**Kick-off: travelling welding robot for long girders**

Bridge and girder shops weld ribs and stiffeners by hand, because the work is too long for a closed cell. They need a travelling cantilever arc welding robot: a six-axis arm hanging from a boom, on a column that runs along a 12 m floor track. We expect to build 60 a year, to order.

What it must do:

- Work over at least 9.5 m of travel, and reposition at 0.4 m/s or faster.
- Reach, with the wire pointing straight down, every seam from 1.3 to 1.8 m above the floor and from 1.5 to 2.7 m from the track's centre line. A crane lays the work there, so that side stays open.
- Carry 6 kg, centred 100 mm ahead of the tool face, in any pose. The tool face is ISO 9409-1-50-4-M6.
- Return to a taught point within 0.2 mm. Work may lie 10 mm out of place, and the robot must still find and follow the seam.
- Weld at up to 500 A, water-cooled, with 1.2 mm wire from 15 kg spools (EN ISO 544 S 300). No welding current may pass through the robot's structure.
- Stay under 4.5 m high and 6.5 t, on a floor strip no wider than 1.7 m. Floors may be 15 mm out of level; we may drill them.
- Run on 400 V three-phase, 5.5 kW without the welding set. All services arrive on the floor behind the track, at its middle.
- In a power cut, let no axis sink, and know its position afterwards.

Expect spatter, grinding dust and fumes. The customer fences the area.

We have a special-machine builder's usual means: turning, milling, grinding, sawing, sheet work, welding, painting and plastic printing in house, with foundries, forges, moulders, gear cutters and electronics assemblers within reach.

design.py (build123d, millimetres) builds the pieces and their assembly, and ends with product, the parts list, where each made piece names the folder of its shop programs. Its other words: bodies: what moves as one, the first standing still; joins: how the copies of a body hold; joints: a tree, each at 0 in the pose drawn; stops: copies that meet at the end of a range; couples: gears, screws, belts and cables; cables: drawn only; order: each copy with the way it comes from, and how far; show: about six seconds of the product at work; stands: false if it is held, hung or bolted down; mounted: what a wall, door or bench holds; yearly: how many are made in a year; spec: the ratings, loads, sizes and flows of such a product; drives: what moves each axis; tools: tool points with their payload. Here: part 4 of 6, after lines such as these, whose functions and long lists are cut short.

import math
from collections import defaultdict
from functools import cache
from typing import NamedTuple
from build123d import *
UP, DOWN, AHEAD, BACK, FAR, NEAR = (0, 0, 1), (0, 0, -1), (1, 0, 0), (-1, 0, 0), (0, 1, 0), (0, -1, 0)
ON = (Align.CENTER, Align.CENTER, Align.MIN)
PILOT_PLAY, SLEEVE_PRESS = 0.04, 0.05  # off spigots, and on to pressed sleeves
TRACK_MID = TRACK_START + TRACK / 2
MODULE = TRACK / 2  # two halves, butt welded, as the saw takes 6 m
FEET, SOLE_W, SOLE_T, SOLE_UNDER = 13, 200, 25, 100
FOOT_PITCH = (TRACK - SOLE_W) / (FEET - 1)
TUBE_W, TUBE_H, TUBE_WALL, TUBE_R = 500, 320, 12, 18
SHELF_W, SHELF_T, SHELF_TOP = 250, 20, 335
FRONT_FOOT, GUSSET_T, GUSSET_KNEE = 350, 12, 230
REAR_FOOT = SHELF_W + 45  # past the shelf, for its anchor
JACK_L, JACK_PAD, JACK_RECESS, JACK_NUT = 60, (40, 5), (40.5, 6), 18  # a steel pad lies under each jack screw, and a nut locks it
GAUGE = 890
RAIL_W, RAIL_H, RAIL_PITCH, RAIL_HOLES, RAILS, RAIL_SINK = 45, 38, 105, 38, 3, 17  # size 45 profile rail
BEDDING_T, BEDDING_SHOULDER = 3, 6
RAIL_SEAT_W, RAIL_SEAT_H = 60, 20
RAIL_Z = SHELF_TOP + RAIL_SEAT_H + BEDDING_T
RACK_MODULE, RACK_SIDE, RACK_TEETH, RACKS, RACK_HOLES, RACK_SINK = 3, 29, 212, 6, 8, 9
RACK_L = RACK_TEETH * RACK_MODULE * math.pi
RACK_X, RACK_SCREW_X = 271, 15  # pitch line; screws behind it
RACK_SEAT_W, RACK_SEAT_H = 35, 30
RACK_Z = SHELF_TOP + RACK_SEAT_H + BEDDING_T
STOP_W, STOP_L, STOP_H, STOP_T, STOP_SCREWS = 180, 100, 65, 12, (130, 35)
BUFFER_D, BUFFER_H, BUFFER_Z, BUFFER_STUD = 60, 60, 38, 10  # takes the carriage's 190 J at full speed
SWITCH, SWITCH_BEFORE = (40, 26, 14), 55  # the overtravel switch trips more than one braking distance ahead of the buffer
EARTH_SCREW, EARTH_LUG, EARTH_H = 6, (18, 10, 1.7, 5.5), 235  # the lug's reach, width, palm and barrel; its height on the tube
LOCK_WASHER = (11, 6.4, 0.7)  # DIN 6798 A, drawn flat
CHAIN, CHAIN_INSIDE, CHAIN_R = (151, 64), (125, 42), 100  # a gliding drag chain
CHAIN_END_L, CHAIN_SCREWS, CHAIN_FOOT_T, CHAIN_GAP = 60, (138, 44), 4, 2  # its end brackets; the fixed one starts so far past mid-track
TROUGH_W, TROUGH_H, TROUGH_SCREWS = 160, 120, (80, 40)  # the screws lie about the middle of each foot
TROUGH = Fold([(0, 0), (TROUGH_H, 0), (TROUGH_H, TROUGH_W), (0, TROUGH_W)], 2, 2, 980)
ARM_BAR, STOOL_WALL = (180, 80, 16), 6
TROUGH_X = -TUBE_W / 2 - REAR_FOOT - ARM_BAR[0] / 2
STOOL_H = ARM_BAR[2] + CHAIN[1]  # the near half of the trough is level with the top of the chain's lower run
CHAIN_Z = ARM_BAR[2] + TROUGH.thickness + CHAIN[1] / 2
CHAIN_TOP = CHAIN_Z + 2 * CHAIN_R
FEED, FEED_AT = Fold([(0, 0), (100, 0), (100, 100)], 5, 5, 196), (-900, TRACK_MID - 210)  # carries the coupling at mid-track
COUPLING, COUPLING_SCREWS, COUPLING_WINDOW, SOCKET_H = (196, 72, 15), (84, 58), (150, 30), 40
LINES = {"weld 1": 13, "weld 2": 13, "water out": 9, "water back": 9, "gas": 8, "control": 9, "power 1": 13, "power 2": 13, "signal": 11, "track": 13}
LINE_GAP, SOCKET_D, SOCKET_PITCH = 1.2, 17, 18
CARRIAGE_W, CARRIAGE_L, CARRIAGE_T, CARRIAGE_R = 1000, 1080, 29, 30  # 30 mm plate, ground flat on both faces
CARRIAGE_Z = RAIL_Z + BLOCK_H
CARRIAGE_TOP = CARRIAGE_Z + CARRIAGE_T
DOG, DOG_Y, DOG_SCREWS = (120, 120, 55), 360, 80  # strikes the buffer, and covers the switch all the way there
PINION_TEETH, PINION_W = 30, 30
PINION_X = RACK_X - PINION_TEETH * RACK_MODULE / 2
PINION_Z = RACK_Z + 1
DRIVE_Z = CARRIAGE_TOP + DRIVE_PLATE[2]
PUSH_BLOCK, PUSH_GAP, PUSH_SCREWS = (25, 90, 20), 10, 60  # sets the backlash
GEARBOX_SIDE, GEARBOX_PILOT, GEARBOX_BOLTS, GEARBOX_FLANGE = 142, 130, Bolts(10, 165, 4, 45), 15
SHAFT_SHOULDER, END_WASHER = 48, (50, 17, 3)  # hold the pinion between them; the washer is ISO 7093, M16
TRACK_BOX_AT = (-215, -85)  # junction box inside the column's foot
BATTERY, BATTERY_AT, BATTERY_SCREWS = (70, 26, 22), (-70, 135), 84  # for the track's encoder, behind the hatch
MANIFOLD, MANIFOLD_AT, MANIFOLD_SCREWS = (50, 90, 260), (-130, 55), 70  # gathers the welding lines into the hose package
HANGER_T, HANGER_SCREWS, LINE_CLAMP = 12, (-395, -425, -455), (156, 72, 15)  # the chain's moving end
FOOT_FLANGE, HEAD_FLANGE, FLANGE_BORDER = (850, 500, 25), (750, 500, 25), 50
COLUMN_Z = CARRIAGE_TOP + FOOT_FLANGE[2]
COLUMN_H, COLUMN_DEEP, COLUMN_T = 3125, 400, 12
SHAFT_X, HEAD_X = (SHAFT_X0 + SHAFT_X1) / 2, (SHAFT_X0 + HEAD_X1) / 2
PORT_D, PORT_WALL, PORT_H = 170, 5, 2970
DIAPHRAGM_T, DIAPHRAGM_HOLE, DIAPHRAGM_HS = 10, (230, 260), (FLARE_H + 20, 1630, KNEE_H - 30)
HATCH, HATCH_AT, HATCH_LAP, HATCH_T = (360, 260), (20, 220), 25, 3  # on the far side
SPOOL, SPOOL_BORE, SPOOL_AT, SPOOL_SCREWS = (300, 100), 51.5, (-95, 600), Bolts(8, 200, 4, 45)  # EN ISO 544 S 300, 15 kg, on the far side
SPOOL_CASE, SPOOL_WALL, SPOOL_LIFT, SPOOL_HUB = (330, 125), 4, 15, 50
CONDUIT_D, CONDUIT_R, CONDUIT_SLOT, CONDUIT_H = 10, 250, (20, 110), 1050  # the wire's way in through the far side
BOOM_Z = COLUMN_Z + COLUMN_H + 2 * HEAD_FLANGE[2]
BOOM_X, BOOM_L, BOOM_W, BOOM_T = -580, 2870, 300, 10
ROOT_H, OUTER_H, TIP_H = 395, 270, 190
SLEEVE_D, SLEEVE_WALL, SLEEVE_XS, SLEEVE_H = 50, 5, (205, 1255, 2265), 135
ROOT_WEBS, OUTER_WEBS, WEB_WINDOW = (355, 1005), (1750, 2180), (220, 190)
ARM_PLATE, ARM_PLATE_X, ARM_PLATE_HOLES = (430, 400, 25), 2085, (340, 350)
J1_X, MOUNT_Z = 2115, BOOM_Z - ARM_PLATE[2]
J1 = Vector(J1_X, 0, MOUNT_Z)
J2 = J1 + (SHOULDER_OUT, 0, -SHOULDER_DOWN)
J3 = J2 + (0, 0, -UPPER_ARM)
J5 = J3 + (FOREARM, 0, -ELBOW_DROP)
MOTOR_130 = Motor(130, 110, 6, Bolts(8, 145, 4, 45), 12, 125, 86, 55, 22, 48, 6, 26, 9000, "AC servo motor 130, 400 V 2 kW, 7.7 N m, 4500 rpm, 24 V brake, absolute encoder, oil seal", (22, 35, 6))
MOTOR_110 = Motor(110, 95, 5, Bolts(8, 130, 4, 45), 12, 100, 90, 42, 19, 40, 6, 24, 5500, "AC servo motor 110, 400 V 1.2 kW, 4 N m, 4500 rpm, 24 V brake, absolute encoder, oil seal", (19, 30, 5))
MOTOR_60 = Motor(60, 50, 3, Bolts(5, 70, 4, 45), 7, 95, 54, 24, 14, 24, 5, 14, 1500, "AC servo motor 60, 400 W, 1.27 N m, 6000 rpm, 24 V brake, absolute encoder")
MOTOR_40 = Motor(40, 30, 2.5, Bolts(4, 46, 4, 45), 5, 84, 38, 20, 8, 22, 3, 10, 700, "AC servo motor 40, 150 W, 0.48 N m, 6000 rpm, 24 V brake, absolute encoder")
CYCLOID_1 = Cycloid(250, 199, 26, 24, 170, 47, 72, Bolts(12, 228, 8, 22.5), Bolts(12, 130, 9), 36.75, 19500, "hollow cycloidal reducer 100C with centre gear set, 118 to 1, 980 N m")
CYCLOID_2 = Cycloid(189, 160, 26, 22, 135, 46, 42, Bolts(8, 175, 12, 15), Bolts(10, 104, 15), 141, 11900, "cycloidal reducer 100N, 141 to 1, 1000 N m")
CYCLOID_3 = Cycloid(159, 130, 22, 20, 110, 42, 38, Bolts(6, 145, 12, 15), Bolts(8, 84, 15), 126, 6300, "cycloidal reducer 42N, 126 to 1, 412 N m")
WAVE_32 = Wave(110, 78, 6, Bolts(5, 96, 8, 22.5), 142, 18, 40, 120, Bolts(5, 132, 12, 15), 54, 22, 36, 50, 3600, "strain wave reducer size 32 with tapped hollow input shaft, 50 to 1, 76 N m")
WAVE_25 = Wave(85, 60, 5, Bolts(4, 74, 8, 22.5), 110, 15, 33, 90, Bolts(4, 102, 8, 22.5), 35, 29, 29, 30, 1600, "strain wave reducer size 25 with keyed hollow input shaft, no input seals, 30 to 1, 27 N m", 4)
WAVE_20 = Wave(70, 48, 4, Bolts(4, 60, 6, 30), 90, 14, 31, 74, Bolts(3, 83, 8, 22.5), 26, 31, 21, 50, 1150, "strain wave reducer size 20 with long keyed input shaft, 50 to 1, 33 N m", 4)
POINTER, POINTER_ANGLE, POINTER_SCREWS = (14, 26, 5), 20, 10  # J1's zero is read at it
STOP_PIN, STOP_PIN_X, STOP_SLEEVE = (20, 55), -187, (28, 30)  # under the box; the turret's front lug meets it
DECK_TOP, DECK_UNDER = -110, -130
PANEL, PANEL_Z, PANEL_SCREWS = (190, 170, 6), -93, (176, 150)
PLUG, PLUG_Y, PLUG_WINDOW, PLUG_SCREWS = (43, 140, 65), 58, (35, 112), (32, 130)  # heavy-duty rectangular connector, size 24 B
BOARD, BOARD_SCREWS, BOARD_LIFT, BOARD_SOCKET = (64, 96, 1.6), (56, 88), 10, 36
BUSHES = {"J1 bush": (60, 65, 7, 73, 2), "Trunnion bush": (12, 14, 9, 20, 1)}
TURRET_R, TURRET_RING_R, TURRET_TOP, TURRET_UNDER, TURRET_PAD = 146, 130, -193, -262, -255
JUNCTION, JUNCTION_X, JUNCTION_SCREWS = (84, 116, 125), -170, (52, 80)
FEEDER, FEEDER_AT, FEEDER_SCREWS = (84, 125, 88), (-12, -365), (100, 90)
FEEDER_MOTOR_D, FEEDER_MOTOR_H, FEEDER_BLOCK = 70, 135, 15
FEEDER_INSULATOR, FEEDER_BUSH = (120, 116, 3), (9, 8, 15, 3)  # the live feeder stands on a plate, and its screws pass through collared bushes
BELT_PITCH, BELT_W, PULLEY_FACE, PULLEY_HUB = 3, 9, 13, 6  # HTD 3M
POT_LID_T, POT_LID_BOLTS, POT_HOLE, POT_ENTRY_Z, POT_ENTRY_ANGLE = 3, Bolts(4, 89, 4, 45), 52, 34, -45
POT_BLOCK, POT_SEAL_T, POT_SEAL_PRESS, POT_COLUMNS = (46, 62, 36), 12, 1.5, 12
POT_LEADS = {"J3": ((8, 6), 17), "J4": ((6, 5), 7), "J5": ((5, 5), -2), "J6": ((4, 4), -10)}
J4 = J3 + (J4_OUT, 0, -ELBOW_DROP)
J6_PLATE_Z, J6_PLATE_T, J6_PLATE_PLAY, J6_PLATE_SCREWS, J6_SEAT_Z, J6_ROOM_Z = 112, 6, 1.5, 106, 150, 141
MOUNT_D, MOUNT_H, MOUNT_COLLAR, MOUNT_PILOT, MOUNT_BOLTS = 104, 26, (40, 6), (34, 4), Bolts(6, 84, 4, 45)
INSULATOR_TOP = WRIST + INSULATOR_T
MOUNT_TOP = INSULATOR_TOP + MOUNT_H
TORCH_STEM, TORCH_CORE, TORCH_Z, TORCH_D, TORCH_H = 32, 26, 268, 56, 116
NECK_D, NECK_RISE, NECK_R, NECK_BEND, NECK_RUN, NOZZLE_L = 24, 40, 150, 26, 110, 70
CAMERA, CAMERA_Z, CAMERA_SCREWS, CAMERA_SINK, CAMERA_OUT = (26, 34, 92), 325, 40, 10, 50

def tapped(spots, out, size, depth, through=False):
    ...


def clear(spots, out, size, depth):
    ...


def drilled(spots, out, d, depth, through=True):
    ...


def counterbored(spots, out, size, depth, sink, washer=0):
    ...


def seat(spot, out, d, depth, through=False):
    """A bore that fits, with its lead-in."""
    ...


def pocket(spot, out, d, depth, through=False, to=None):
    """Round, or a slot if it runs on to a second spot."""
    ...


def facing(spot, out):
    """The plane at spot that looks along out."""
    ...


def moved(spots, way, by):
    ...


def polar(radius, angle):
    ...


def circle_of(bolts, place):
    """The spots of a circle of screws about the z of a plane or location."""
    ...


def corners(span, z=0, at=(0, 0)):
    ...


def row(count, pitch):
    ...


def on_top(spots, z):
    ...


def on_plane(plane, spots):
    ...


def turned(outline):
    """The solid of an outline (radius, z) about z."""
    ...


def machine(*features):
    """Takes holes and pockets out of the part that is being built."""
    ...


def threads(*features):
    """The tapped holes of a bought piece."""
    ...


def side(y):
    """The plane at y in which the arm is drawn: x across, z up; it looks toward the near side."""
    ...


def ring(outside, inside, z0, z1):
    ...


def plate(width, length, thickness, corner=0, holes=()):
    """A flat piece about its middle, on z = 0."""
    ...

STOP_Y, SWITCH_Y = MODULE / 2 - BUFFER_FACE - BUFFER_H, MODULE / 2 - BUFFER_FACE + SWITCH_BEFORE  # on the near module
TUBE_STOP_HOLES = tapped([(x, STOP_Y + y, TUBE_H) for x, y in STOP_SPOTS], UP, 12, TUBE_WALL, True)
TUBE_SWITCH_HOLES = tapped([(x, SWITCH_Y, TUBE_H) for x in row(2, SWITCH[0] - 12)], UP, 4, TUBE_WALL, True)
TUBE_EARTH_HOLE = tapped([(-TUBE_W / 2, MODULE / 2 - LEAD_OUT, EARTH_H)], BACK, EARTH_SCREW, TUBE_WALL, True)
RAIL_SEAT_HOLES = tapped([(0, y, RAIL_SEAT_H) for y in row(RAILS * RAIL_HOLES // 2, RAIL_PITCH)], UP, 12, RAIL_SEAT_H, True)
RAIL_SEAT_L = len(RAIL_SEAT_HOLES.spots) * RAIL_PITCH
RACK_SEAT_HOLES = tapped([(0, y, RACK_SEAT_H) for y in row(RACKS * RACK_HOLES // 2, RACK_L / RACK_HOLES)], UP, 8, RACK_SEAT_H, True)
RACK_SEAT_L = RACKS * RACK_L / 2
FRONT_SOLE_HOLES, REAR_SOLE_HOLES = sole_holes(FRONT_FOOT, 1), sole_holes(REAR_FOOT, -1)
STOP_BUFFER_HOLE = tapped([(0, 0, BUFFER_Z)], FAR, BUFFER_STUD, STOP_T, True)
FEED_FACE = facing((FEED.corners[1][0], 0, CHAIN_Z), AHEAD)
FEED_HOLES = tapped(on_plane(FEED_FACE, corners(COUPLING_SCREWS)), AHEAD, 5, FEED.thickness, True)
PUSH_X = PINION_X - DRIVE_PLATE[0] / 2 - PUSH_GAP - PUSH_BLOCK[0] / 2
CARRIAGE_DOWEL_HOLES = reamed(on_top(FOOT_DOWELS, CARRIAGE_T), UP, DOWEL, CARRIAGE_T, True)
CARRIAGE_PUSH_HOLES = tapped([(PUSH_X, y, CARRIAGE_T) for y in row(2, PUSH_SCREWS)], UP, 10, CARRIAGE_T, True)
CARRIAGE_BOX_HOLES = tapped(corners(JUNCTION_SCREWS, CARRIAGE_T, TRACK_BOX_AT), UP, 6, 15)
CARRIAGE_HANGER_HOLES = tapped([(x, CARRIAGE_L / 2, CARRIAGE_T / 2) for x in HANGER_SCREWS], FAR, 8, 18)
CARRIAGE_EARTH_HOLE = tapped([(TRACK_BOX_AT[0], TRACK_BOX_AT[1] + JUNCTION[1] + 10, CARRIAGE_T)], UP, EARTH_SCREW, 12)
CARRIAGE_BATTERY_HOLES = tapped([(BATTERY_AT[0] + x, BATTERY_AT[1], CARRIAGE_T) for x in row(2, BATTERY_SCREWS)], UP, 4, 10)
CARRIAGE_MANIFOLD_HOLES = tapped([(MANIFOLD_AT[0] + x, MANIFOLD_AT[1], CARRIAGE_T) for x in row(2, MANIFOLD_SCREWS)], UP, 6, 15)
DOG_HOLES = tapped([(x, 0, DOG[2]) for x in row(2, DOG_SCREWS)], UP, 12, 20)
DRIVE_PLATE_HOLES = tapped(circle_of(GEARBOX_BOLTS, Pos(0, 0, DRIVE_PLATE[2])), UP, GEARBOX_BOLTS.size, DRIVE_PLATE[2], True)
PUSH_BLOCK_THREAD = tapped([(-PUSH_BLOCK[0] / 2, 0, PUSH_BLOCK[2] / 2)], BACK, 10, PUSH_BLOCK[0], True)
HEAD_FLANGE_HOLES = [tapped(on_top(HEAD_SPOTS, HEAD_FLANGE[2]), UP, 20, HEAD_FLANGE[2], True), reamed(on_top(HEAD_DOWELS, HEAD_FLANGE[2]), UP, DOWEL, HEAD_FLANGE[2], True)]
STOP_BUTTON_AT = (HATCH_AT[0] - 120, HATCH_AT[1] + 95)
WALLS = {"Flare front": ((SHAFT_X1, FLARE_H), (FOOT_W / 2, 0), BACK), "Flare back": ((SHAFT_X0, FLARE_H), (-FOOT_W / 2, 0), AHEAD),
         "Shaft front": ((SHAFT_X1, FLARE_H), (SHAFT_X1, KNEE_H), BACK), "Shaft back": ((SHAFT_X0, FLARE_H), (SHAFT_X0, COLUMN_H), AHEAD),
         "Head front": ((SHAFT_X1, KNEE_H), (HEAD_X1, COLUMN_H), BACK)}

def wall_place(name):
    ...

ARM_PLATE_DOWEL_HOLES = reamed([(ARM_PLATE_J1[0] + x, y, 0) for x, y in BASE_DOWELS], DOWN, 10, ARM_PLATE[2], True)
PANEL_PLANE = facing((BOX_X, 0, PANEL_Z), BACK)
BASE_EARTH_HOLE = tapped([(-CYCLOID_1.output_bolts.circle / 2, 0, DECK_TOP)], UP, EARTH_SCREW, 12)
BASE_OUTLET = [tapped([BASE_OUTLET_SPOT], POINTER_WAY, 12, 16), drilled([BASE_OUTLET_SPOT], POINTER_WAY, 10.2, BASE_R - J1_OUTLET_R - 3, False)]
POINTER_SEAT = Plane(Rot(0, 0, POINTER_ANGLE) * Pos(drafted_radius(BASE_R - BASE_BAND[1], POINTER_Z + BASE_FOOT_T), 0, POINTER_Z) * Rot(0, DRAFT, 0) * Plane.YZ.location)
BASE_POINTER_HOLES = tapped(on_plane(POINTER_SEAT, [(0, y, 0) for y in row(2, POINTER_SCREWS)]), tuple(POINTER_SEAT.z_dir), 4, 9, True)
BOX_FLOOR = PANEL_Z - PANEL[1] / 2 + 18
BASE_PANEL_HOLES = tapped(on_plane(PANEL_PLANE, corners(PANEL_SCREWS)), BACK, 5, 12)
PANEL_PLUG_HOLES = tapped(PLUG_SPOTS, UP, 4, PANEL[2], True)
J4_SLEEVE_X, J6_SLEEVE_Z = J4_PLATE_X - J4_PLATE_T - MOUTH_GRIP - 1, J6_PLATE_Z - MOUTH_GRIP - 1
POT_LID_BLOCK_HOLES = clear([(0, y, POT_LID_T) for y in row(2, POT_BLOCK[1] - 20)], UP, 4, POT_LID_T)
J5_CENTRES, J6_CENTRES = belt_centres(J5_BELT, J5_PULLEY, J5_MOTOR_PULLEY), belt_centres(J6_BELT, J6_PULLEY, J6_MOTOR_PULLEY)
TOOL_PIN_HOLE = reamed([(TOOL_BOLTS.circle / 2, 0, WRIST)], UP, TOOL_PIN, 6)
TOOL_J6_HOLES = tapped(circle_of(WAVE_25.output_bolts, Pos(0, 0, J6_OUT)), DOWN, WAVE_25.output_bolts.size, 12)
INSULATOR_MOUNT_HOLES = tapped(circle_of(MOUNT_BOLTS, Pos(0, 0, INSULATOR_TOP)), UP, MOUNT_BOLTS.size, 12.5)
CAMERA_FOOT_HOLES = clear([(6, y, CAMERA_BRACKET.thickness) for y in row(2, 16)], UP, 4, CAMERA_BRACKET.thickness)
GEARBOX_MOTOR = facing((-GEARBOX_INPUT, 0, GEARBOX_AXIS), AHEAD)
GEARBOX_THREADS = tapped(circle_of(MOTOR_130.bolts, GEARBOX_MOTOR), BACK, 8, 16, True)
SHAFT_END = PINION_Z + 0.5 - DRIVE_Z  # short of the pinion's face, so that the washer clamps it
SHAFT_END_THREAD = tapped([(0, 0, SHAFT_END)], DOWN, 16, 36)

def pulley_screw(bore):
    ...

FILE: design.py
def make_earth_lug():
    """Its palm lies on z = 0, and the lead leaves along +x."""
    reach, width, palm, barrel_d = EARTH_LUG
    with BuildPart() as lug:
        with BuildSketch():
            Circle(width / 2)
            Rectangle(reach / 2 + 2, barrel_d - 1, align=(Align.MIN, Align.CENTER))
            Circle(LOCK_WASHER[1] / 2, mode=Mode.SUBTRACT)
        extrude(amount=palm)
        with Locations(facing((reach, 0, barrel_d / 2 + 0.1), BACK)):
            Cylinder(barrel_d / 2, 8, align=ON)
    return lug.part


def make_inner_ring(bearing):
    bore, outside, width = bearing
    return ring(bore + 0.32 * (outside - bore), bore, 0, width)


def make_outer_ring(bearing):
    """With the balls and their cage."""
    bore, outside, width = bearing
    return ring(outside, bore + 0.32 * (outside - bore) + 0.1, 0, width)


def make_buffer():
    return turned([(0, -STOP_T), (BUFFER_STUD / 2, -STOP_T), (BUFFER_STUD / 2, 0), (BUFFER_D / 2, 0), (BUFFER_D / 2, BUFFER_H - 3), (BUFFER_D / 2 - 3, BUFFER_H), (0, BUFFER_H)])


def make_overtravel_switch():
    return plate(*SWITCH, 2, [counterbored([(x, 0, SWITCH[2]) for x in row(2, SWITCH[0] - 12)], UP, 4, SWITCH[2], 5)])


def chain_place(name):
    """A line's place across the chain."""
    widths = [d + LINE_GAP for d in LINES.values()]
    k = list(LINES).index(name)
    return sum(widths[:k]) + widths[k] / 2 - sum(widths) / 2


SOCKET_PLACES = dict(zip(LINES, row(len(LINES), SOCKET_PITCH)))


def make_line_coupling():
    """A socket for each line; the supplies plug in from behind."""
    with BuildPart() as coupling:
        add(plate(*COUPLING, 8, [clear(corners(COUPLING_SCREWS, COUPLING[2]), UP, 5, COUPLING[2])]))
        with Locations(*[(across, 0, COUPLING[2]) for across in SOCKET_PLACES.values()]):
            Cylinder(SOCKET_D / 2, SOCKET_H, align=ON)
    return coupling.part


def make_line_clamp():
    thickness = LINE_CLAMP[2]
    ways = [drilled([(-chain_place(name), 0, thickness)], UP, d, thickness) for name, d in LINES.items()]
    return plate(*LINE_CLAMP, 8, [clear(corners(CHAIN_SCREWS, thickness), UP, 6, thickness), *ways])


CHAIN_BAND = (CHAIN[0] - CHAIN_INSIDE[0]) / 2
CHAIN_FOOT_SPOTS = [(x, TROUGH_SCREWS[1] / 2 - CHAIN_GAP, CHAIN_FOOT_T - CHAIN[1] / 2) for x in row(2, TROUGH_SCREWS[0])]
CHAIN_THREADS = tapped([(x, 0, z) for x, z, _ in corners(CHAIN_SCREWS)], NEAR, 6, 12)


def make_chain_bracket():
    """It is screwed down by its floor, or on by its face at y = 0; the chain leaves along +y."""
    with BuildPart() as bracket:
        Box(CHAIN[0], CHAIN_END_L, CHAIN[1], align=(Align.CENTER, Align.MIN, Align.CENTER))
        Box(CHAIN_INSIDE[0], 2 * CHAIN_END_L, CHAIN_INSIDE[1], mode=Mode.SUBTRACT)
        with Locations((0, 0, CHAIN_FOOT_T - CHAIN[1] / 2)):
            Box(CHAIN_INSIDE[0], 2 * TROUGH_SCREWS[1], CHAIN[1], align=ON, mode=Mode.SUBTRACT)
        machine(clear(CHAIN_FOOT_SPOTS, UP, 6, CHAIN_FOOT_T), CHAIN_THREADS)
    return bracket.part


def footed(size, span, screw, foot):
    """A box with a screw lug at each end of its x."""
    with BuildPart() as box:
        add(plate(span + 3 * screw, 4 * screw, foot, screw, [clear([(x, 0, foot) for x in row(2, span)], UP, screw, foot)]))
        add(plate(*size, 3))
    return box.part


def make_track_battery():
    return footed(BATTERY, BATTERY_SCREWS, 4, 3)


def make_hose_manifold():
    """The lines plug into its back, and the hose package leaves its top."""
    return footed(MANIFOLD, MANIFOLD_SCREWS, 6, 6)


SPOOL_TOP = SPOOL_CASE[1] - SPOOL_WALL
SPOOL_THREAD = (SPOOL_HUB - 10, 3, SPOOL_TOP, SPOOL_TOP - 20)
SPOOL_OUTLET = (CONDUIT_D - SPOOL[0] / 2, SPOOL_CASE[0] / 2, SPOOL_LIFT + SPOOL[1] / 2)


def make_spool_case():
    """Insulates the live wire from the column; its braked hub stands on z = 0, and the wire leaves along +y."""
    radius, hub, bore = SPOOL_CASE[0] / 2, SPOOL_HUB / 2, SPOOL_THREAD[0] / 2
    with BuildPart() as case:
        add(turned([(0, 0), (radius, 0), (radius, SPOOL_TOP), (radius - SPOOL_WALL, SPOOL_TOP), (radius - SPOOL_WALL, SPOOL_WALL), (2 * hub, SPOOL_WALL), (2 * hub, SPOOL_LIFT), (hub, SPOOL_LIFT),
                    (hub, SPOOL_TOP - 3), (bore, SPOOL_TOP - 3), (bore, SPOOL_WALL), (0, SPOOL_WALL)]))
        with Locations(facing(SPOOL_OUTLET, NEAR)):
            Cylinder(CONDUIT_D, radius - 70, align=ON)
        with Locations((0, 0, SPOOL_LIFT)):
            add(ring(2 * (radius - SPOOL_WALL), 4 * hub, 0, SPOOL[1]), mode=Mode.SUBTRACT)
        machine(clear(circle_of(SPOOL_SCREWS, Pos(0, 0, SPOOL_WALL)), UP, SPOOL_SCREWS.size, SPOOL_WALL))
    return case.part


def make_wire_spool():
    """Two flanges, with the wire wound between them."""
    radius, width, bore, wound = SPOOL[0] / 2, SPOOL[1], SPOOL_BORE / 2, SPOOL[0] / 2 - CONDUIT_D
    return turned([(bore, 0), (radius, 0), (radius, 5), (wound, 5), (wound, width - 5), (radius, width - 5), (radius, width), (bore, width)])


def make_spool_lid():
    """It screws into the hub by its grip."""
    radius, top, stub = SPOOL_CASE[0] / 2, SPOOL_CASE[1], SPOOL_THREAD[0] / 2
    return turned([(0, SPOOL_THREAD[3]), (stub, SPOOL_THREAD[3]), (stub, SPOOL_TOP), (radius, SPOOL_TOP), (radius - 2, top), (35, top), (35, top + 15), (0, top + 15)])


def make_stop_button():
    """Mushroom head and collar above the panel, which lies under z = 0."""
    return turned([(0, -14), (11, -14), (11, 0), (15, 0), (15, 10), (11, 10), (11, 18), (20, 18), (20, 26), (14, 32), (0, 33)])


def make_stop_contacts():
    with BuildPart() as contacts:
        with Locations((0, 0, -HATCH_T - 45)):
            Box(30, 40, 45, align=ON)
        with Locations((0, 0, -18)):
            Cylinder(11, 18, align=ON, mode=Mode.SUBTRACT)
    return contacts.part


PLUG_INSERT = 18


def make_arm_plug():
    """Socket housing and hood with its side gland; it stands on the panel."""
    width, length, height = PLUG
    with BuildPart() as plug:
        add(plate(width, length, 5, 4, [clear(corners(PLUG_SCREWS, 5), UP, 4, 5)]))
        add(plate(width, length - 26, height, 6))
        fillet(plug.faces().sort_by(Axis.Z)[-1].edges(), 4)
        with Locations((0, 0, -PLUG_INSERT)):
            Box(PLUG_WINDOW[0] - 2, PLUG_WINDOW[1] - 4, PLUG_INSERT, align=ON)
        with Locations(facing((0, length / 2 - 14, height - 28), FAR)):
            Cylinder(13, 18, align=ON)
    return plug.part


STANDOFF_THREAD = tapped([(0, 0, BOARD_LIFT)], UP, 3, BOARD_LIFT, True)


def make_standoff():
    with BuildPart() as standoff:
        with BuildSketch():
            RegularPolygon(2.75, 6, major_radius=False)
        extrude(amount=BOARD_LIFT)
        machine(STANDOFF_THREAD)
    return standoff.part


JUNCTION_LID_T = 6
JUNCTION_SPAN = (JUNCTION[0] - 12, JUNCTION[1] - 12)
JUNCTION_THREADS = tapped(corners(JUNCTION_SPAN, JUNCTION[2] - JUNCTION_LID_T), UP, 4, 12)


def make_junction_box():
    height = JUNCTION[2] - JUNCTION_LID_T
    with BuildPart() as box:
        add(plate(*JUNCTION[:2], height, 6))
        with BuildSketch(Plane.XY.offset(4)):
            RectangleRounded(JUNCTION[0] - 6, JUNCTION[1] - 6, 3)
            with GridLocations(*JUNCTION_SPAN, 2, 2):
                Circle(5.5, mode=Mode.SUBTRACT)
        extrude(amount=height, mode=Mode.SUBTRACT)
        with Locations((0, 0, 4)):  # terminal rail
            Box(24, 56, 40, align=ON)
        machine(JUNCTION_THREADS, clear(corners(JUNCTION_SCREWS, 4), UP, 6, 4))
    return box.part


def make_junction_lid():
    return plate(*JUNCTION[:2], JUNCTION_LID_T, 6, [clear(corners(JUNCTION_SPAN, JUNCTION_LID_T), UP, 4, JUNCTION_LID_T)])


def hexagon_plug(size, nipple):
    tip = [(2.5, 8), (2.5, 14), (3.3, 16), (2, 19), (0, 19)] if nipple else [(0, 0)]
    with BuildPart() as plug:
        with BuildSketch():
            RegularPolygon(size / 2 + 3, 6, major_radius=False)
        extrude(amount=8)
        add(turned([(0, -10), (size / 2, -10), (size / 2, 0), *tip]))
    return plug.part


def make_grease_plug():
    return hexagon_plug(16, True)


def make_grease_nipple():
    return hexagon_plug(10, True)


def make_drain_plug():
    return hexagon_plug(10, False)


def make_outlet_plug():
    return hexagon_plug(12, False)


POT_BLOCK_THREADS = tapped([(0, y, 0) for _, y, _ in POT_LID_BLOCK_HOLES.spots], DOWN, 4, 8)


def make_plug_block():
    return plate(*POT_BLOCK, 12, [POT_BLOCK_THREADS])


def make_pot_seal():
    """Slit to each of its holes; its rim is drawn free."""
    with BuildPart() as seal:
        Cylinder(POT_HOLE / 2 + POT_SEAL_PRESS, POT_SEAL_T, align=ON)
        machine(*[drilled([(x, y, 0)], DOWN, d, POT_SEAL_T) for pair, y in POT_LEADS.values() for d, x in zip(pair, row(2, POT_COLUMNS))])
    return seal.part


FEEDER_WIRE_Z, FEEDER_HOSE_Z, FEEDER_BASE_T, FEEDER_ROLLS, FEEDER_SPIGOT = 16, 36, 6, (31.2, 50), 30
FEEDER_FLOOR = FEEDER_WIRE_Z - 6
FEEDER_MOTOR = facing((0, FEEDER[1] / 2, 58), FAR)
FEEDER_DOOR_THREADS = tapped([(x, 0, FEEDER[2] - 3) for x in row(2, FEEDER[0] - 18)], UP, 4, 10)


def make_feeder_housing():
    """It seats on z = 0; the wire runs straight through it along -y, under the motor, and the outlet block lies at that end."""
    width, length, height = FEEDER
    with BuildPart() as housing:
        add(plate(FEEDER_SCREWS[0] + 18, FEEDER_SCREWS[1] + 20, FEEDER_BASE_T, 5, [drilled(corners(FEEDER_SCREWS, FEEDER_BASE_T), UP, FEEDER_BUSH[0], FEEDER_BASE_T)]))
        add(plate(width, length, height - 3, 5))
        with Locations((0, -length / 2 - FEEDER_BLOCK / 2 + 5, 2)):
            add(plate(width - 10, FEEDER_BLOCK + 10, 58, 8))
        with BuildSketch(Plane.XY.offset(FEEDER_FLOOR)):
            RectangleRounded(width - 8, length - 24, 3)
        extrude(amount=height, mode=Mode.SUBTRACT)
        with Locations(*on_top(FEEDER_DOOR_THREADS.spots, 0)):
            Cylinder(7, height - 3, align=ON)
        with Locations(*corners(FEEDER_ROLLS, FEEDER_FLOOR)):  # axles
            Cylinder(4, 12, align=ON)
        machine(FEEDER_DOOR_THREADS, seat(FEEDER_MOTOR.origin, FAR, FEEDER_SPIGOT, 10), drilled([(0, length / 2, FEEDER_WIRE_Z)], FAR, 2, length + FEEDER_BLOCK))
    return housing.part


def make_feeder_roll():
    """With the groove that grips the wire."""
    return turned([(4, 0), (15, 0), (15, 5), (14.3, 6), (15, 7), (15, 12), (4, 12)])


def make_feeder_door():
    with BuildPart() as door:
        with Locations((0, 0, FEEDER[2] - 3)):
            add(plate(*FEEDER[:2], 3, 5))
        with Locations((0, -22, FEEDER[2])):  # latch
            add(plate(46, 16, 5, 3))
        machine(clear(on_top(FEEDER_DOOR_THREADS.spots, FEEDER[2]), UP, 4, 3))
    return door.part


def make_feeder_motor():
    radius = FEEDER_MOTOR_D / 2
    ribs = [point for z in range(12, FEEDER_MOTOR_H - 20, 18) for point in ((radius - 4, z), (radius, z + 1), (radius, z + 9), (radius - 4, z + 10))]
    return turned([(0, -9), (FEEDER_SPIGOT / 2, -9), (FEEDER_SPIGOT / 2, 0), (radius - 4, 0), *ribs, (radius - 4, FEEDER_MOTOR_H - 6), (radius - 10, FEEDER_MOTOR_H), (0, FEEDER_MOTOR_H)])


MOUNT_SINK, STEM_FROM = 12, INSULATOR_TOP + 10
CAMERA_PLACE = Pos(0, CAMERA_OUT, MOUNT_TOP) * Rot(0, 0, -90)
MOUNT_THREADS = tapped(on_plane(Plane(CAMERA_PLACE), on_top(CAMERA_FOOT_HOLES.spots, 0)), UP, 4, 9)


def make_collision_mount():
    pilot, collar, radius, bore, under = (MOUNT_PILOT[0] - 2 * PILOT_PLAY) / 2, MOUNT_COLLAR[0] / 2, MOUNT_D / 2, TORCH_CORE / 2 + 2, INSULATOR_TOP - MOUNT_PILOT[1] + 1
    with BuildPart() as mount:
        add(turned([(bore, under), (pilot, under), (pilot, INSULATOR_TOP), (radius - 1, INSULATOR_TOP), (radius, INSULATOR_TOP + 1), (radius, MOUNT_TOP - 2), (radius - 2, MOUNT_TOP), (collar, MOUNT_TOP),
                    (collar, MOUNT_TOP + MOUNT_COLLAR[1]), (TORCH_STEM / 2, MOUNT_TOP + MOUNT_COLLAR[1]), (TORCH_STEM / 2, STEM_FROM), (bore, STEM_FROM)]))
        machine(counterbored(on_top(INSULATOR_MOUNT_HOLES.spots, MOUNT_TOP), UP, MOUNT_BOLTS.size, MOUNT_H, MOUNT_SINK), MOUNT_THREADS)
    return mount.part


NECK_FROM = TORCH_Z + TORCH_H
NECK_WAY = Vector(-math.sin(math.radians(NECK_BEND)), 0, math.cos(math.radians(NECK_BEND)))
NECK_TURNED = Vector(NECK_R * (NECK_WAY.Z - 1), 0, NECK_FROM + NECK_RISE - NECK_R * NECK_WAY.X)
NOZZLE = facing(NECK_TURNED + NECK_WAY * NECK_RUN, NECK_WAY)
NECK_STUB, NOZZLE_STUB, NOZZLE_THREAD, TIP_THREAD, GAS_BORE = (20, 16), 16, 21, 10, 6  # all of 1 mm pitch
NOZZLE_COLLAR = 2


def make_torch_body():
    """The insulating housing round the core."""
    stem, radius, core = TORCH_STEM / 2, TORCH_D / 2, TORCH_CORE / 2
    with BuildPart() as body:
        add(turned([(core, STEM_FROM), (stem, STEM_FROM), (stem, TORCH_Z), (radius - 3, TORCH_Z), (radius, TORCH_Z + 4), (radius, TORCH_Z + 34), (radius - 6, TORCH_Z + 52), (radius - 9, NECK_FROM - 24), (radius - 7, NECK_FROM - 22), (radius - 7, NECK_FROM - 3), (radius - 10, NECK_FROM), (core, NECK_FROM)]))
        with Locations(facing((-core - 2, 0, NECK_FROM - 13), BACK)):  # the screw that locks the neck
            Cylinder(8, radius - core, align=ON)
    return body.part


def make_torch_core():
    """Carries current, gas and wire from the cable to the neck."""
    with BuildPart() as core:
        add(ring(TORCH_CORE, GAS_BORE, STEM_FROM, NECK_FROM))
        machine(pocket((0, 0, NECK_FROM), UP, NECK_STUB[0], NECK_STUB[1] + 3))
    return core.part


def make_torch_neck():
    with BuildPart() as neck:
        with BuildLine(Plane.XZ):
            rise = Line((0, NECK_FROM), (0, NECK_FROM + NECK_RISE))
            bend = TangentArc(rise @ 1, (NECK_TURNED.X, NECK_TURNED.Z), tangent=(0, 1))
            Line(bend @ 1, (NOZZLE.origin.X, NOZZLE.origin.Z))
        with BuildSketch(Plane.XY.offset(NECK_FROM)):
            Circle(NECK_D / 2)
            Circle(GAS_BORE / 2, mode=Mode.SUBTRACT)
        sweep()
        add(ring(NECK_STUB[0], GAS_BORE, NECK_FROM - NECK_STUB[1], NECK_FROM))
        with Locations(NOZZLE):
            add(ring(NOZZLE_STUB, TIP_THREAD, 0, NECK_STUB[1]))
    return neck.part


def make_nozzle_insulator():
    bore, screw, collar = NOZZLE_STUB / 2, NOZZLE_THREAD / 2, NECK_D / 2 + 1
    return turned([(bore, 0), (collar, 0), (collar, NOZZLE_COLLAR), (screw, NOZZLE_COLLAR), (screw, NECK_STUB[1]), (bore, NECK_STUB[1])])


def make_gas_nozzle():
    radius, bore = NECK_D / 2 + 1, NOZZLE_THREAD / 2
    return turned([(bore, NOZZLE_COLLAR), (radius, NOZZLE_COLLAR), (radius, NOZZLE_L - 28), (8.5, NOZZLE_L), (7, NOZZLE_L), (bore, NOZZLE_L - 28)])


STICK_OUT = 15


def make_contact_tip():
    """With its gas diffuser, and the wire that stands out of it."""
    with BuildPart() as tip:
        add(turned([(0, NOZZLE_L - 36), (GAS_BORE / 2, NOZZLE_L - 36), (GAS_BORE / 2, 4), (TIP_THREAD / 2, 4), (TIP_THREAD / 2, NECK_STUB[1]), (7, NECK_STUB[1]), (7, NOZZLE_L - 32),
                    (4, NOZZLE_L - 30), (4, NOZZLE_L - 6), (0.6, NOZZLE_L - 2), (0.6, NOZZLE_L + STICK_OUT), (0, NOZZLE_L + STICK_OUT)]))
        machine(*[drilled([(*polar(7, angle), NOZZLE_L - 42)], (*polar(1, angle), 0), 3, 5) for angle in range(0, 360, 90)])
    return tip.part


CAMERA_UNDER = -CAMERA_SCREWS / 2 - 15


def make_seam_camera():
    """Its back lies on x = 0, with its screws about z = 0; the laser's and the lens's windows look up."""
    depth, width, height = CAMERA
    with BuildPart() as camera:
        with Locations((-depth / 2, 0, CAMERA_UNDER)):
            add(plate(depth, width, height, 4))
        machine(counterbored([(-depth, 0, z) for z in row(2, CAMERA_SCREWS)], BACK, 4, depth, CAMERA_SINK), *[pocket((-depth / 2, y, CAMERA_UNDER + height), UP, 12, 2) for y in row(2, 16)])
    return camera.part


# ================================================================ where the copies sit, and how they go together
# The reducers' screws are of class 12.9, and tightened to the torque of that class on dry flanges.
# Every screw goes in with thread locker; motor flanges, reducer pilots and covers are sealed with compound
AT, BODIES, JOINS = defaultdict(list), defaultdict(list), []
SCREW_KINDS = {"Cap screw": "ISO4762", "Button screw": "ISO7380", "Countersunk screw": "ISO10642", "Hexagon bolt": "ISO4017", "Set screw": "ISO4026"}
FASTENERS = {}
MOTOR_PARTS = {"housing": 0.25, "stator": 0.35, "rotor": 0.18, "bearings": 0.04, "brake": 0.12, "encoder": 0.02, "cap": 0.04}  # shares of the mass
CYCLOID_PARTS = {"case": 0.33, "carrier": 0.625, "bearings": 0.04, "seal": 0.005}
WAVE_PARTS = {"spline": 0.4, "bearing": 0.04, "output": 0.4, "generator": 0.16}
MOTORS = {"Large motor": MOTOR_130, "Elbow motor": MOTOR_110, "Forearm motor": MOTOR_60, "Wrist motor": MOTOR_40}
CYCLOIDS = {"J1 reducer": CYCLOID_1, "J2 reducer": CYCLOID_2, "J3 reducer": CYCLOID_3}
WAVES = {"J4 reducer": WAVE_32, "J5 reducer": WAVE_20, "J6 reducer": WAVE_25}
AT_J1, AT_J2, AT_J3, AT_J4, AT_J5 = (Pos(axis) for axis in (J1, J2, J3, J4, J5))


def located(place):
    return place.location if isinstance(place, Plane) else place


def spin(angle):
    return Rot(0, 0, angle)


def put(piece, body, *places):
    """Adds copies of a piece to a body, and gives their names."""
    names = [f"{piece}-{len(AT[piece]) + k}" for k in range(1, len(places) + 1)]
    AT[piece] += map(located, places)
    BODIES[body] += names
    return names


def join(kind, firsts, seconds):
    JOINS.extend([first, second, kind] for first in firsts for second in seconds)


class Order(list):
    """The steps in which a group is built."""

    def fit(self, names, way=None, travel=0):
        self.append({"put": names, "from": [round(v, 6) for v in way], "travel": travel} if way else {"put": names})
        return names

    def fit_in_turns(self, names, way, travel):
        """Lengths that butt: every other one, then those between."""
        self.fit(names[::2], way, travel)
        self.fit(names[1::2], way, travel)
        return names

    def fit_group(self, name, steps, way, travel):
        self.append({"group": name, "steps": steps})
        self.fit([f"@{name}"], way, travel)

    def screw(self, body, places, threads, grip, length, kind="Cap screw", singly=False, past=0):
        """Screws into the threads of pieces at these places; their heads bear grip above the mouths, and they come in past so long a motor."""
        places = [located(place) for place in (places if isinstance(places, list) else [places])]
        piece = f"{kind} M{threads.d}x{length}"
        FASTENERS[piece] = SCREW_KINDS[kind], threads.d, length
        seats = [place * facing(spot, threads.out).location for place in places for spot in moved(threads.spots, threads.out, grip)]
        names = put(piece, body, *seats)
        for batch in [[name] for name in names] if singly else [names]:
            self.fit(batch, Plane(seats[0]).z_dir, past + length + 5)

    def set_screw(self, body, place, thread, shaft, length):
        self.screw(body, place, thread, shaft / 2 + length - thread.spots[0][1], length, "Set screw")

    def screw_in(self, piece, body, place, thread):
        """A plug or a buffer, on the mouth of its thread."""
        seat = located(place) * facing(thread.spots[0], thread.out).location
        return self.fit(put(piece, body, seat), Plane(seat).z_dir, 20)

    def press(self, piece, body, place, way, travel, host):
        names = self.fit(put(piece, body, place), way, travel)
        join("press", names, host)
        return names

    def earth(self, body, place, hole, lead):
        """A lug on bare metal under a screw of its own."""
        lug = place * Plane(hole.spots[0], x_dir=lead, z_dir=hole.out).location
        self.fit(put("Earth lug", body, lug), Plane(lug).z_dir, 20)
        self.fit(put("Lock washer", body, lug * Pos(0, 0, EARTH_LUG[2])), Plane(lug).z_dir, 20)
        self.screw(body, place, hole, EARTH_LUG[2] + LOCK_WASHER[2], 10)

    def bush(self, piece, body, place, host):
        join("press", self.fit(put(piece, body, place), Plane(place).z_dir, BUSHES[piece][2] + 2), host)

    def dowel(self, body, place, holes, length, sunk=None):
        """Dowels, pressed into reamed holes."""
        piece = f"Dowel {holes.d}x{length}"
        FASTENERS[piece] = "ISO2338", holes.d, length
        seats = [located(place) * facing(spot, holes.out).location for spot in moved(holes.spots, holes.out, -(sunk or holes.depth))]
        return self.fit(put(piece, body, *seats), Plane(seats[0]).z_dir, length + 5)


def put_motor(name, body, rotor_body, place, turn=0):
    """Its sockets look toward -x of the place; the rotor is turned to suit what it drives."""
    parts = [put(f"{name} {part}", rotor_body, place * spin(turn))[0] if part == "rotor" else put(f"{name} {part}", body, place * spin(90))[0] for part in MOTOR_PARTS]
    return parts + (put(f"{name} seal", body, place) if MOTORS[name].seal else [])


def put_cycloid(name, case_body, carrier_body, place):
    return [put(f"{name} {part}", carrier_body if part == "carrier" else case_body, place)[0] for part in CYCLOID_PARTS]


def put_wave(name, fixed, output, generator, place, turn=0):
    return [put(f"{name} {part}", body, place * spin(turn if part == "generator" else 0))[0] for part, body in zip(WAVE_PARTS, (fixed, fixed, output, generator))]


def fit_junction_box(order, body, place, host, host_threads):
    way = Plane(place).z_dir
    order.fit(put("Junction box", body, place), way, 140)
    order.screw(body, host, host_threads, 4, 16)
    order.fit(put("Junction lid", body, place * Pos(0, 0, JUNCTION[2] - JUNCTION_LID_T)), way, 20)
    order.screw(body, place, JUNCTION_THREADS, JUNCTION_LID_T, 16)


FOOT_YS = [TRACK_MID + y for y in row(FEET, FOOT_PITCH)]
MODULES = [Pos(0, TRACK_MID + way * MODULE / 2, SOLE_T) * spin(90 + way * 90) for way in (-1, 1)]
FEED_PLACE = Pos(*FEED_AT)
CHAIN_FOOT, CHAIN_HEAD = Pos(TROUGH_X, TRACK_MID + CHAIN_GAP, CHAIN_Z), Pos(TROUGH_X, CARRIAGE_L / 2 + HANGER_T, CHAIN_TOP)


def build_bed():
    order, body, halves = Order(), "frame", (slice(0, FEET // 2 + 1), slice(FEET // 2, FEET))
    fronts = [Pos(TUBE_W / 2 + (FRONT_FOOT - SOLE_UNDER) / 2, y, 0) for y in FOOT_YS]
    rears = [Pos(-TUBE_W / 2 - (REAR_FOOT - SOLE_UNDER) / 2, y, 0) for y in FOOT_YS]
    soles = put("Front sole", body, *fronts), put("Rear sole", body, *rears)
    jacks = [place * Pos(*holes[0].spots[0][:2]) for places, holes in ((fronts, FRONT_SOLE_HOLES), (rears, REAR_SOLE_HOLES)) for place in places]
    order.fit(put("Jack pad", body, *jacks) + put("Feed bracket", body, FEED_PLACE))
    order.fit(soles[0] + soles[1], UP, 30)
    tubes = order.fit_in_turns(put("Bed tube", body, *MODULES), UP, 400)
    join("weld", tubes[:1], tubes[1:])
    shelves = {}
    for way, name, feet in zip((1, -1), ("Front gusset", "Rear gusset"), soles):
        gussets = order.fit(put(name, body, *[Pos(way * TUBE_W / 2, 0, SOLE_T) * side(y + GUSSET_T / 2).location for y in FOOT_YS]), UP, 400)
        JOINS.extend([sole, gusset, "weld"] for sole, gusset in zip(feet, gussets))
        shelves[way] = order.fit_in_turns(put("Shelf", body, *[Pos(way * (TUBE_W + SHELF_W) / 2, TRACK_MID + y, SHELF_TOP - SHELF_T) for y in row(2, MODULE)]), UP, 100)
        join("weld", shelves[way][:1], shelves[way][1:])
        for tube, shelf, half in zip(tubes, shelves[way], halves):
            join("weld", [tube], [shelf, *feet[half], *gussets[half]])
            join("weld", [shelf], gussets[half])
    rail_seats = {way: [Pos(way * GAUGE / 2, TRACK_MID + y, SHELF_TOP) for y in row(2, RAIL_SEAT_L)] for way in (1, -1)}
    rack_seats = [Pos(RACK_X + RACK_SCREW_X, TRACK_MID + y, SHELF_TOP) for y in row(2, RACK_SEAT_L)]
    beddings = []
    for name, places, way, height in (("Rail", rail_seats[1], 1, RAIL_SEAT_H), ("Rail", rail_seats[-1], -1, RAIL_SEAT_H), ("Rack", rack_seats, 1, RACK_SEAT_H)):
        bars = order.fit_in_turns(put(f"{name} seat", body, *places), UP, 100)
        beddings += put(f"{name} bedding", body, *[place * Pos(0, 0, height) for place in places])
        JOINS.extend([bar, shelf, "weld"] for bar, shelf in zip(bars, shelves[way]))
        JOINS.extend([resin, bar, "glue"] for resin, bar in zip(beddings[-2:], bars))
    rests = {"Trough stool": (slice(1, FEET // 2 + 1), -1, STOOL_H), "Trough arm": (halves[1], 1, ARM_BAR[2])}
    for name, (feet, way, _) in rests.items():  # the middle foot has one of each, side by side
        places = [Pos(TROUGH_X, y + way * ARM_BAR[1] / 2 * math.isclose(y, TRACK_MID), 0) for y in FOOT_YS[feet]]
        JOINS.extend([rest, sole, "weld"] for rest, sole in zip(order.fit(put(name, body, *places), UP, 400), soles[1][feet]))
    order.fit(put("Jack nut", body, *[jack * Pos(0, 0, SOLE_T) for jack in jacks]), UP, 30)
    order.screw(body, jacks, tapped([(0, 0, JACK_PAD[1])], UP, 20, SOLE_T), JACK_L, JACK_L, "Hexagon bolt")  # jack screws level the bed
    order.extend({"put": [resin], "in_place": "poured"} for resin in beddings)

    for way in (1, -1):
        order.fit_in_turns(put("Rail", body, *[Pos(way * GAUGE / 2, TRACK_MID + y, RAIL_Z) for y in row(RAILS, RAIL_HOLES * RAIL_PITCH)]), UP, 100)
        order.screw(body, rail_seats[way], RAIL_SEAT_HOLES, BEDDING_T + RAIL_H - RAIL_SINK, 40)
    order.fit_in_turns(put("Rack", body, *[Pos(RACK_X, TRACK_MID + y, RACK_Z) for y in row(RACKS, RACK_L)]), UP, 100)
    order.screw(body, rack_seats, RACK_SEAT_HOLES, BEDDING_T + RACK_SIDE - RACK_SINK, 35)
    stops = [module * Pos(0, STOP_Y, TUBE_H) for module in MODULES]
    order.fit(put("End stop", body, *stops), UP, 100)
    order.screw(body, MODULES, TUBE_STOP_HOLES, STOP_T, 25)
    for stop, way in zip(stops, (FAR, NEAR)):
        order.fit(put("Buffer", body, stop * facing(STOP_BUFFER_HOLE.spots[0], FAR).location), way, 40)
    order.fit(put("Overtravel switch", body, *[module * Pos(0, SWITCH_Y, TUBE_H) for module in MODULES]), UP, 100)
    order.screw(body, MODULES, TUBE_SWITCH_HOLES, SWITCH[2] - 5, 16)

    order.earth(body, MODULES[0], TUBE_EARTH_HOLE, DOWN)
    order.fit(put("Line coupling", body, FEED_PLACE * FEED_FACE.location), UP, 100)
    order.screw(body, FEED_PLACE, FEED_HOLES, COUPLING[2], 20)
    for feet, way, z in rests.values():
        middles = [y + FOOT_PITCH / 2 for y in FOOT_YS[feet][:-1]]
        order.fit(put("Trough", body, *[Plane((TROUGH_X - TROUGH_W / 2, y, z + TROUGH_H), x_dir=DOWN, z_dir=AHEAD) for y in middles]), UP, 400)
        ends = [middle + y for middle in middles for y in row(2, FOOT_PITCH - TROUGH_SCREWS[1])][way > 0:]  # the chain's bracket shares the far half's first pair
        order.screw(body, Pos(TROUGH_X, 0, z), tapped([(x, y, 0) for y in ends for x in row(2, TROUGH_SCREWS[0])], UP, 6, STOOL_WALL), TROUGH.thickness, 8, "Button screw")
    order.fit(put("Chain bracket", body, CHAIN_FOOT), UP, 150)
    order.screw(body, CHAIN_FOOT, tapped(CHAIN_FOOT_SPOTS, UP, 6, ARM_BAR[2]), 0, 12, "Button screw")
    return order


CARRIAGE, GEARBOX = Pos(0, 0, CARRIAGE_Z), Pos(PINION_X, 0, DRIVE_Z)

TRACK_MOTOR, TRACK_BOX = GEARBOX * GEARBOX_MOTOR.location * spin(-90), Pos(*TRACK_BOX_AT, CARRIAGE_TOP)
PINION_R = PINION_TEETH * RACK_MODULE / 2
TRACK_BATTERY, HOSE_MANIFOLD = Pos(*BATTERY_AT, CARRIAGE_TOP), Pos(*MANIFOLD_AT, CARRIAGE_TOP)
HANGER = side(CHAIN_HEAD.position.Y).location


def build_track_drive():
    order, mesh = Order(), spin(math.degrees(TRACK_MID % (RACK_MODULE * math.pi) / PINION_R))
    slide = Pos(PINION_X, 0, CARRIAGE_TOP)
    order.fit(put("Drive plate", "carriage", slide))
    order.fit(put("Gearbox case", "carriage", GEARBOX) + put("Gearbox output", "track pinion", GEARBOX * mesh) + put("Gearbox input", "track rotor", TRACK_MOTOR), UP, 130)
    order.screw("carriage", slide, DRIVE_PLATE_HOLES, GEARBOX_FLANGE, 25)
    join("press", order.fit(put("Track pinion", "track pinion", Pos(PINION_X, 0, PINION_Z) * mesh), DOWN, 50), ["Gearbox output-1"])
    order.fit(put("End washer", "track pinion", Pos(PINION_X, 0, PINION_Z - END_WASHER[2])), DOWN, 20)
    order.screw("track pinion", GEARBOX, SHAFT_END_THREAD, DRIVE_Z + SHAFT_END - PINION_Z + END_WASHER[2], 30)
    order.fit(put_motor("Large motor", "carriage", "track rotor", TRACK_MOTOR), BACK, 80)
    order.screw("carriage", GEARBOX, GEARBOX_THREADS, MOTOR_130.flange, 25)
    return order


def build_carriage():
    order, body, push = Order(), "carriage", Pos(PUSH_X, 0, CARRIAGE_TOP)
    dogs = [Pos(0, y, CARRIAGE_Z - DOG[2]) for y in row(2, 2 * DOG_Y)]
    order.fit(put("Carriage plate", body, CARRIAGE))
    order.fit(put("Stop dog", body, *dogs), DOWN, 20)
    order.screw(body, dogs, DOG_HOLES, CARRIAGE_T, 45, "Countersunk screw")
    order.fit(put("Push block", body, push), UP, 30)
    order.screw(body, CARRIAGE, CARRIAGE_PUSH_HOLES, PUSH_BLOCK[2], 40)
    order.screw(body, push, PUSH_BLOCK_THREAD, 40 - PUSH_BLOCK[0] - PUSH_GAP, 40)
    fit_junction_box(order, body, TRACK_BOX, CARRIAGE, CARRIAGE_BOX_HOLES)
    order.earth(body, CARRIAGE, CARRIAGE_EARTH_HOLE, NEAR)
    order.fit(put("Track battery", body, TRACK_BATTERY) + put("Hose manifold", body, HOSE_MANIFOLD), UP, 30)
    order.screw(body, CARRIAGE, CARRIAGE_BATTERY_HOLES, 3, 10)
    order.screw(body, CARRIAGE, CARRIAGE_MANIFOLD_HOLES, 6, 16)
    order.fit(put("Chain hanger", body, HANGER), FAR, 20)
    order.screw(body, CARRIAGE, CARRIAGE_HANGER_HOLES, HANGER_T, 25)
    order.fit(put("Chain bracket", body, CHAIN_HEAD), FAR, 30)
    order.fit(put("Line clamp", body, CHAIN_HEAD * facing((0, -HANGER_T, 0), NEAR).location), NEAR, 30)
    order.screw(body, CHAIN_HEAD, CHAIN_THREADS, HANGER_T + LINE_CLAMP[2], 35)
    join("press", order.dowel(body, CARRIAGE, CARRIAGE_DOWEL_HOLES, 50, sunk=25), ["Carriage plate-1"])
    return order


COLUMN = Pos(0, 0, COLUMN_Z)
HEAD_PLACE, BOOM = Pos(HEAD_X, 0, COLUMN_Z + COLUMN_H), Pos(BOOM_X, 0, BOOM_Z)
STOP_BUTTON = facing((STOP_BUTTON_AT[0], COLUMN_DEEP / 2 + HATCH_T, COLUMN_Z + STOP_BUTTON_AT[1]), FAR).location
COLUMN_FAR, BOOM_FAR = COLUMN * side(COLUMN_DEEP / 2).location, BOOM * side(BOOM_W / 2).location
SPOOL_PLACE = Plane((SPOOL_AT[0], COLUMN_DEEP / 2, COLUMN_Z + SPOOL_AT[1]), x_dir=BACK, z_dir=FAR).location


def build_column():
    """It is welded lying on its far side."""
    order, body = Order(), "carriage"
    far, near = COLUMN_FAR, COLUMN * side(COLUMN_T - COLUMN_DEEP / 2).location
    flares, shafts = order.fit(put("Hatch side", body, far)), order.fit(put("Far shaft side", body, far), NEAR, 30)
    walls = {name: order.fit(put(name, body, COLUMN * wall_place(name)), NEAR, COLUMN_DEEP) for name in WALLS}
    diaphragms = order.fit(put("Diaphragm", body, *[COLUMN * Pos(SHAFT_X, 0, h) for h in DIAPHRAGM_HS]), NEAR, COLUMN_DEEP)
    flares, shafts = flares + order.fit(put("Flare side", body, near), NEAR, 30), shafts + order.fit(put("Shaft side", body, near), NEAR, 30)
    port = order.fit(put("Column port", body, COLUMN * facing((SHAFT_X, -COLUMN_DEEP / 2, PORT_H), FAR).location), NEAR, COLUMN_DEEP + 20)
    foot, head = order.fit(put("Foot flange", body, Pos(0, 0, CARRIAGE_TOP)), DOWN, 50), order.fit(put("Head flange", body, HEAD_PLACE), UP, 50)
    JOINS.extend([flare, shaft, "weld"] for flare, shaft in zip(flares, shafts))
    join("weld", flares, foot + walls["Flare front"] + walls["Flare back"])
    join("weld", shafts, head + port + diaphragms + walls["Shaft front"] + walls["Shaft back"] + walls["Head front"])
    join("weld", walls["Shaft front"] + walls["Shaft back"], diaphragms)
    join("weld", walls["Shaft front"], walls["Flare front"] + walls["Head front"])
    join("weld", walls["Shaft back"], walls["Flare back"] + head)
    join("press", order.dowel(body, HEAD_PLACE, HEAD_FLANGE_HOLES[1], 50), head)
    return order


def build_hatch():
    order = Order()
    order.fit(put("Hatch cover", "carriage", COLUMN * side(COLUMN_DEEP / 2 + HATCH_T).location))
    order.fit(put("Stop button", "carriage", STOP_BUTTON), FAR, 30)
    order.fit(put("Stop contacts", "carriage", STOP_BUTTON), NEAR, 30)
    return order


def build_boom():
    order, body = Order(), "carriage"

    def across(x, height):
        return BOOM * facing((x, 0, height / 2), AHEAD).location

    floor = order.fit(put("Boom floor", body, BOOM * Pos(BOOM_L / 2, 0, 0)))
    webs = put("Boom heel", body, across(0, ROOT_H)) + put("Root web", body, *[across(x, ROOT_H) for x in ROOT_WEBS]) + put("Outer web", body, *[across(x, OUTER_H) for x in OUTER_WEBS])
    nose = put("Boom nose", body, across(BOOM_L - BOOM_T, TIP_H))
    order.fit(webs + nose, UP, 30)
    sides = order.fit(put("Far boom side", body, BOOM_FAR), FAR, 30) + order.fit(put("Boom side", body, BOOM * side(BOOM_T - BOOM_W / 2).location), NEAR, 30)
    sleeves = order.fit(put("Boom sleeve", body, *[BOOM * facing((x, -BOOM_W / 2, SLEEVE_H), FAR).location for x in SLEEVE_XS]), NEAR, BOOM_W + 20)
    lid = order.fit(put("Boom lid", body, BOOM * Pos(0, 0, ROOT_H) * Rot(180, 0, 0)), UP, 260)
    pads = order.fit(put("Boom flange", body, HEAD_PLACE * Pos(0, 0, HEAD_FLANGE[2])) + put("Arm plate", body, Pos(ARM_PLATE_X, 0, MOUNT_Z)), DOWN, 50)
    join("weld", sides, floor + webs + nose + sleeves + lid + pads)
    join("weld", floor, webs + nose + pads)
    join("weld", lid, webs[:1])
    join("press", order.dowel(body, Pos(ARM_PLATE_X, 0, MOUNT_Z), ARM_PLATE_DOWEL_HOLES, 30, sunk=20), pads[1:])
    return order


PANEL_PLACE = AT_J1 * PANEL_PLANE.location


def build_panel():
    order, body = Order(), "carriage"
    board, posts = PANEL_PLACE * Pos(0, 0, -BOARD_LIFT) * Rot(0, 180, 0), corners(BOARD_SCREWS)
    order.fit(put("Connector panel", body, PANEL_PLACE))
    order.fit(put("Arm plug", body, *[PANEL_PLACE * Pos(y, 0, PANEL[2]) * spin(180) for y in row(2, 2 * PLUG_Y)]), BACK, 40)
    order.screw(body, PANEL_PLACE, PANEL_PLUG_HOLES, 5, 10)
    order.fit(put("Standoff", body, *[PANEL_PLACE * Pos(x, y, -BOARD_LIFT) for x, y, _ in posts]), AHEAD, 30)
    order.screw(body, PANEL_PLACE, tapped(posts, UP, 3, BOARD_LIFT), PANEL[2], 10)
    order.fit(put("Battery board", body, board), AHEAD, 30)
    order.screw(body, board, tapped(posts, UP, 3, BOARD_LIFT), BOARD[2], 6)
    return order


def build_base():
    order, body = Order(), "carriage"
    base = order.fit(put("Base", body, AT_J1))
    order.press("J1 sleeve", body, AT_J1 * Pos(0, 0, TURRET_UNDER), DOWN, 90, base)
    order.bush("J1 bush", body, AT_J1 * Pos(0, 0, DECK_TOP), base)
    order.earth(body, AT_J1, BASE_EARTH_HOLE, BACK)
    pin = AT_J1 * Pos(STOP_PIN_X, 0, BOX_FLOOR - STOP_PIN[1])
    order.press("Stop sleeve", body, pin, DOWN, 40, order.press("Stop pin", body, pin, DOWN, 30, base))
    order.screw_in("Outlet plug", body, AT_J1, BASE_OUTLET[0])
    order.fit(put("J1 pointer", body, AT_J1 * POINTER_SEAT.location), POINTER_SEAT.z_dir, 20)
    order.screw(body, AT_J1, BASE_POINTER_HOLES, POINTER[2], 12)
    order.fit_group("connector panel", build_panel(), BACK, 40)
    order.screw(body, AT_J1, BASE_PANEL_HOLES, PANEL[2], 12)
    return order


def build_geared_motor(name, body, rotor, place, gear, set_screw, turn=0):
    order = Order()
    order.fit(put_motor(name, body, rotor, place, turn))
    order.fit(put(gear, rotor, place * spin(turn)), Plane(place).z_dir, 60)
    order.set_screw(rotor, place * spin(turn), set_screw, MOTORS[name].shaft, 8)
    return order


def fit_pulley(order, piece, body, place, bore, way):
    order.fit(put(piece, body, place), way, 30)
    order.set_screw(body, place, pulley_screw(bore), bore, 5)


J6_MOTOR, J6_REDUCER = AT_J5 * Pos(0, J6_CENTRES, J6_PLATE_Z), AT_J5 * Pos(0, 0, J6_SEAT_Z)
J6_BELT_Z, J5_BELT_Y, BELT_MIDDLE = 127.5, -97, PULLEY_HUB + PULLEY_FACE / 2


def build_j6_output():
    order = Order()
    flange = order.fit(put("Tool flange", "flange", AT_J5))
    order.press("J6 sleeve", "flange", AT_J5 * Pos(0, 0, J6_SLEEVE_Z), DOWN, 30, flange)
    order.fit(put_wave("J6 reducer", "wrist", "flange", "J6 input", J6_REDUCER), DOWN, 90)
    order.screw("flange", AT_J5, TOOL_J6_HOLES, WAVE_25.flange, 25)
    fit_pulley(order, "J6 pulley", "J6 input", AT_J5 * facing((0, 0, J6_BELT_Z + BELT_MIDDLE), DOWN).location, WAVE_25.shaft, DOWN)
    join("press", order.dowel("flange", AT_J5, TOOL_PIN_HOLE, 12), flange)
    return order


def build_j6_drive():
    order = Order()
    order.fit(put_motor("Wrist motor", "wrist", "J6 rotor", J6_MOTOR))
    fit_pulley(order, "J6 motor pulley", "J6 rotor", AT_J5 * Pos(0, J6_CENTRES, J6_BELT_Z - BELT_MIDDLE), MOTOR_40.shaft, UP)
    return order
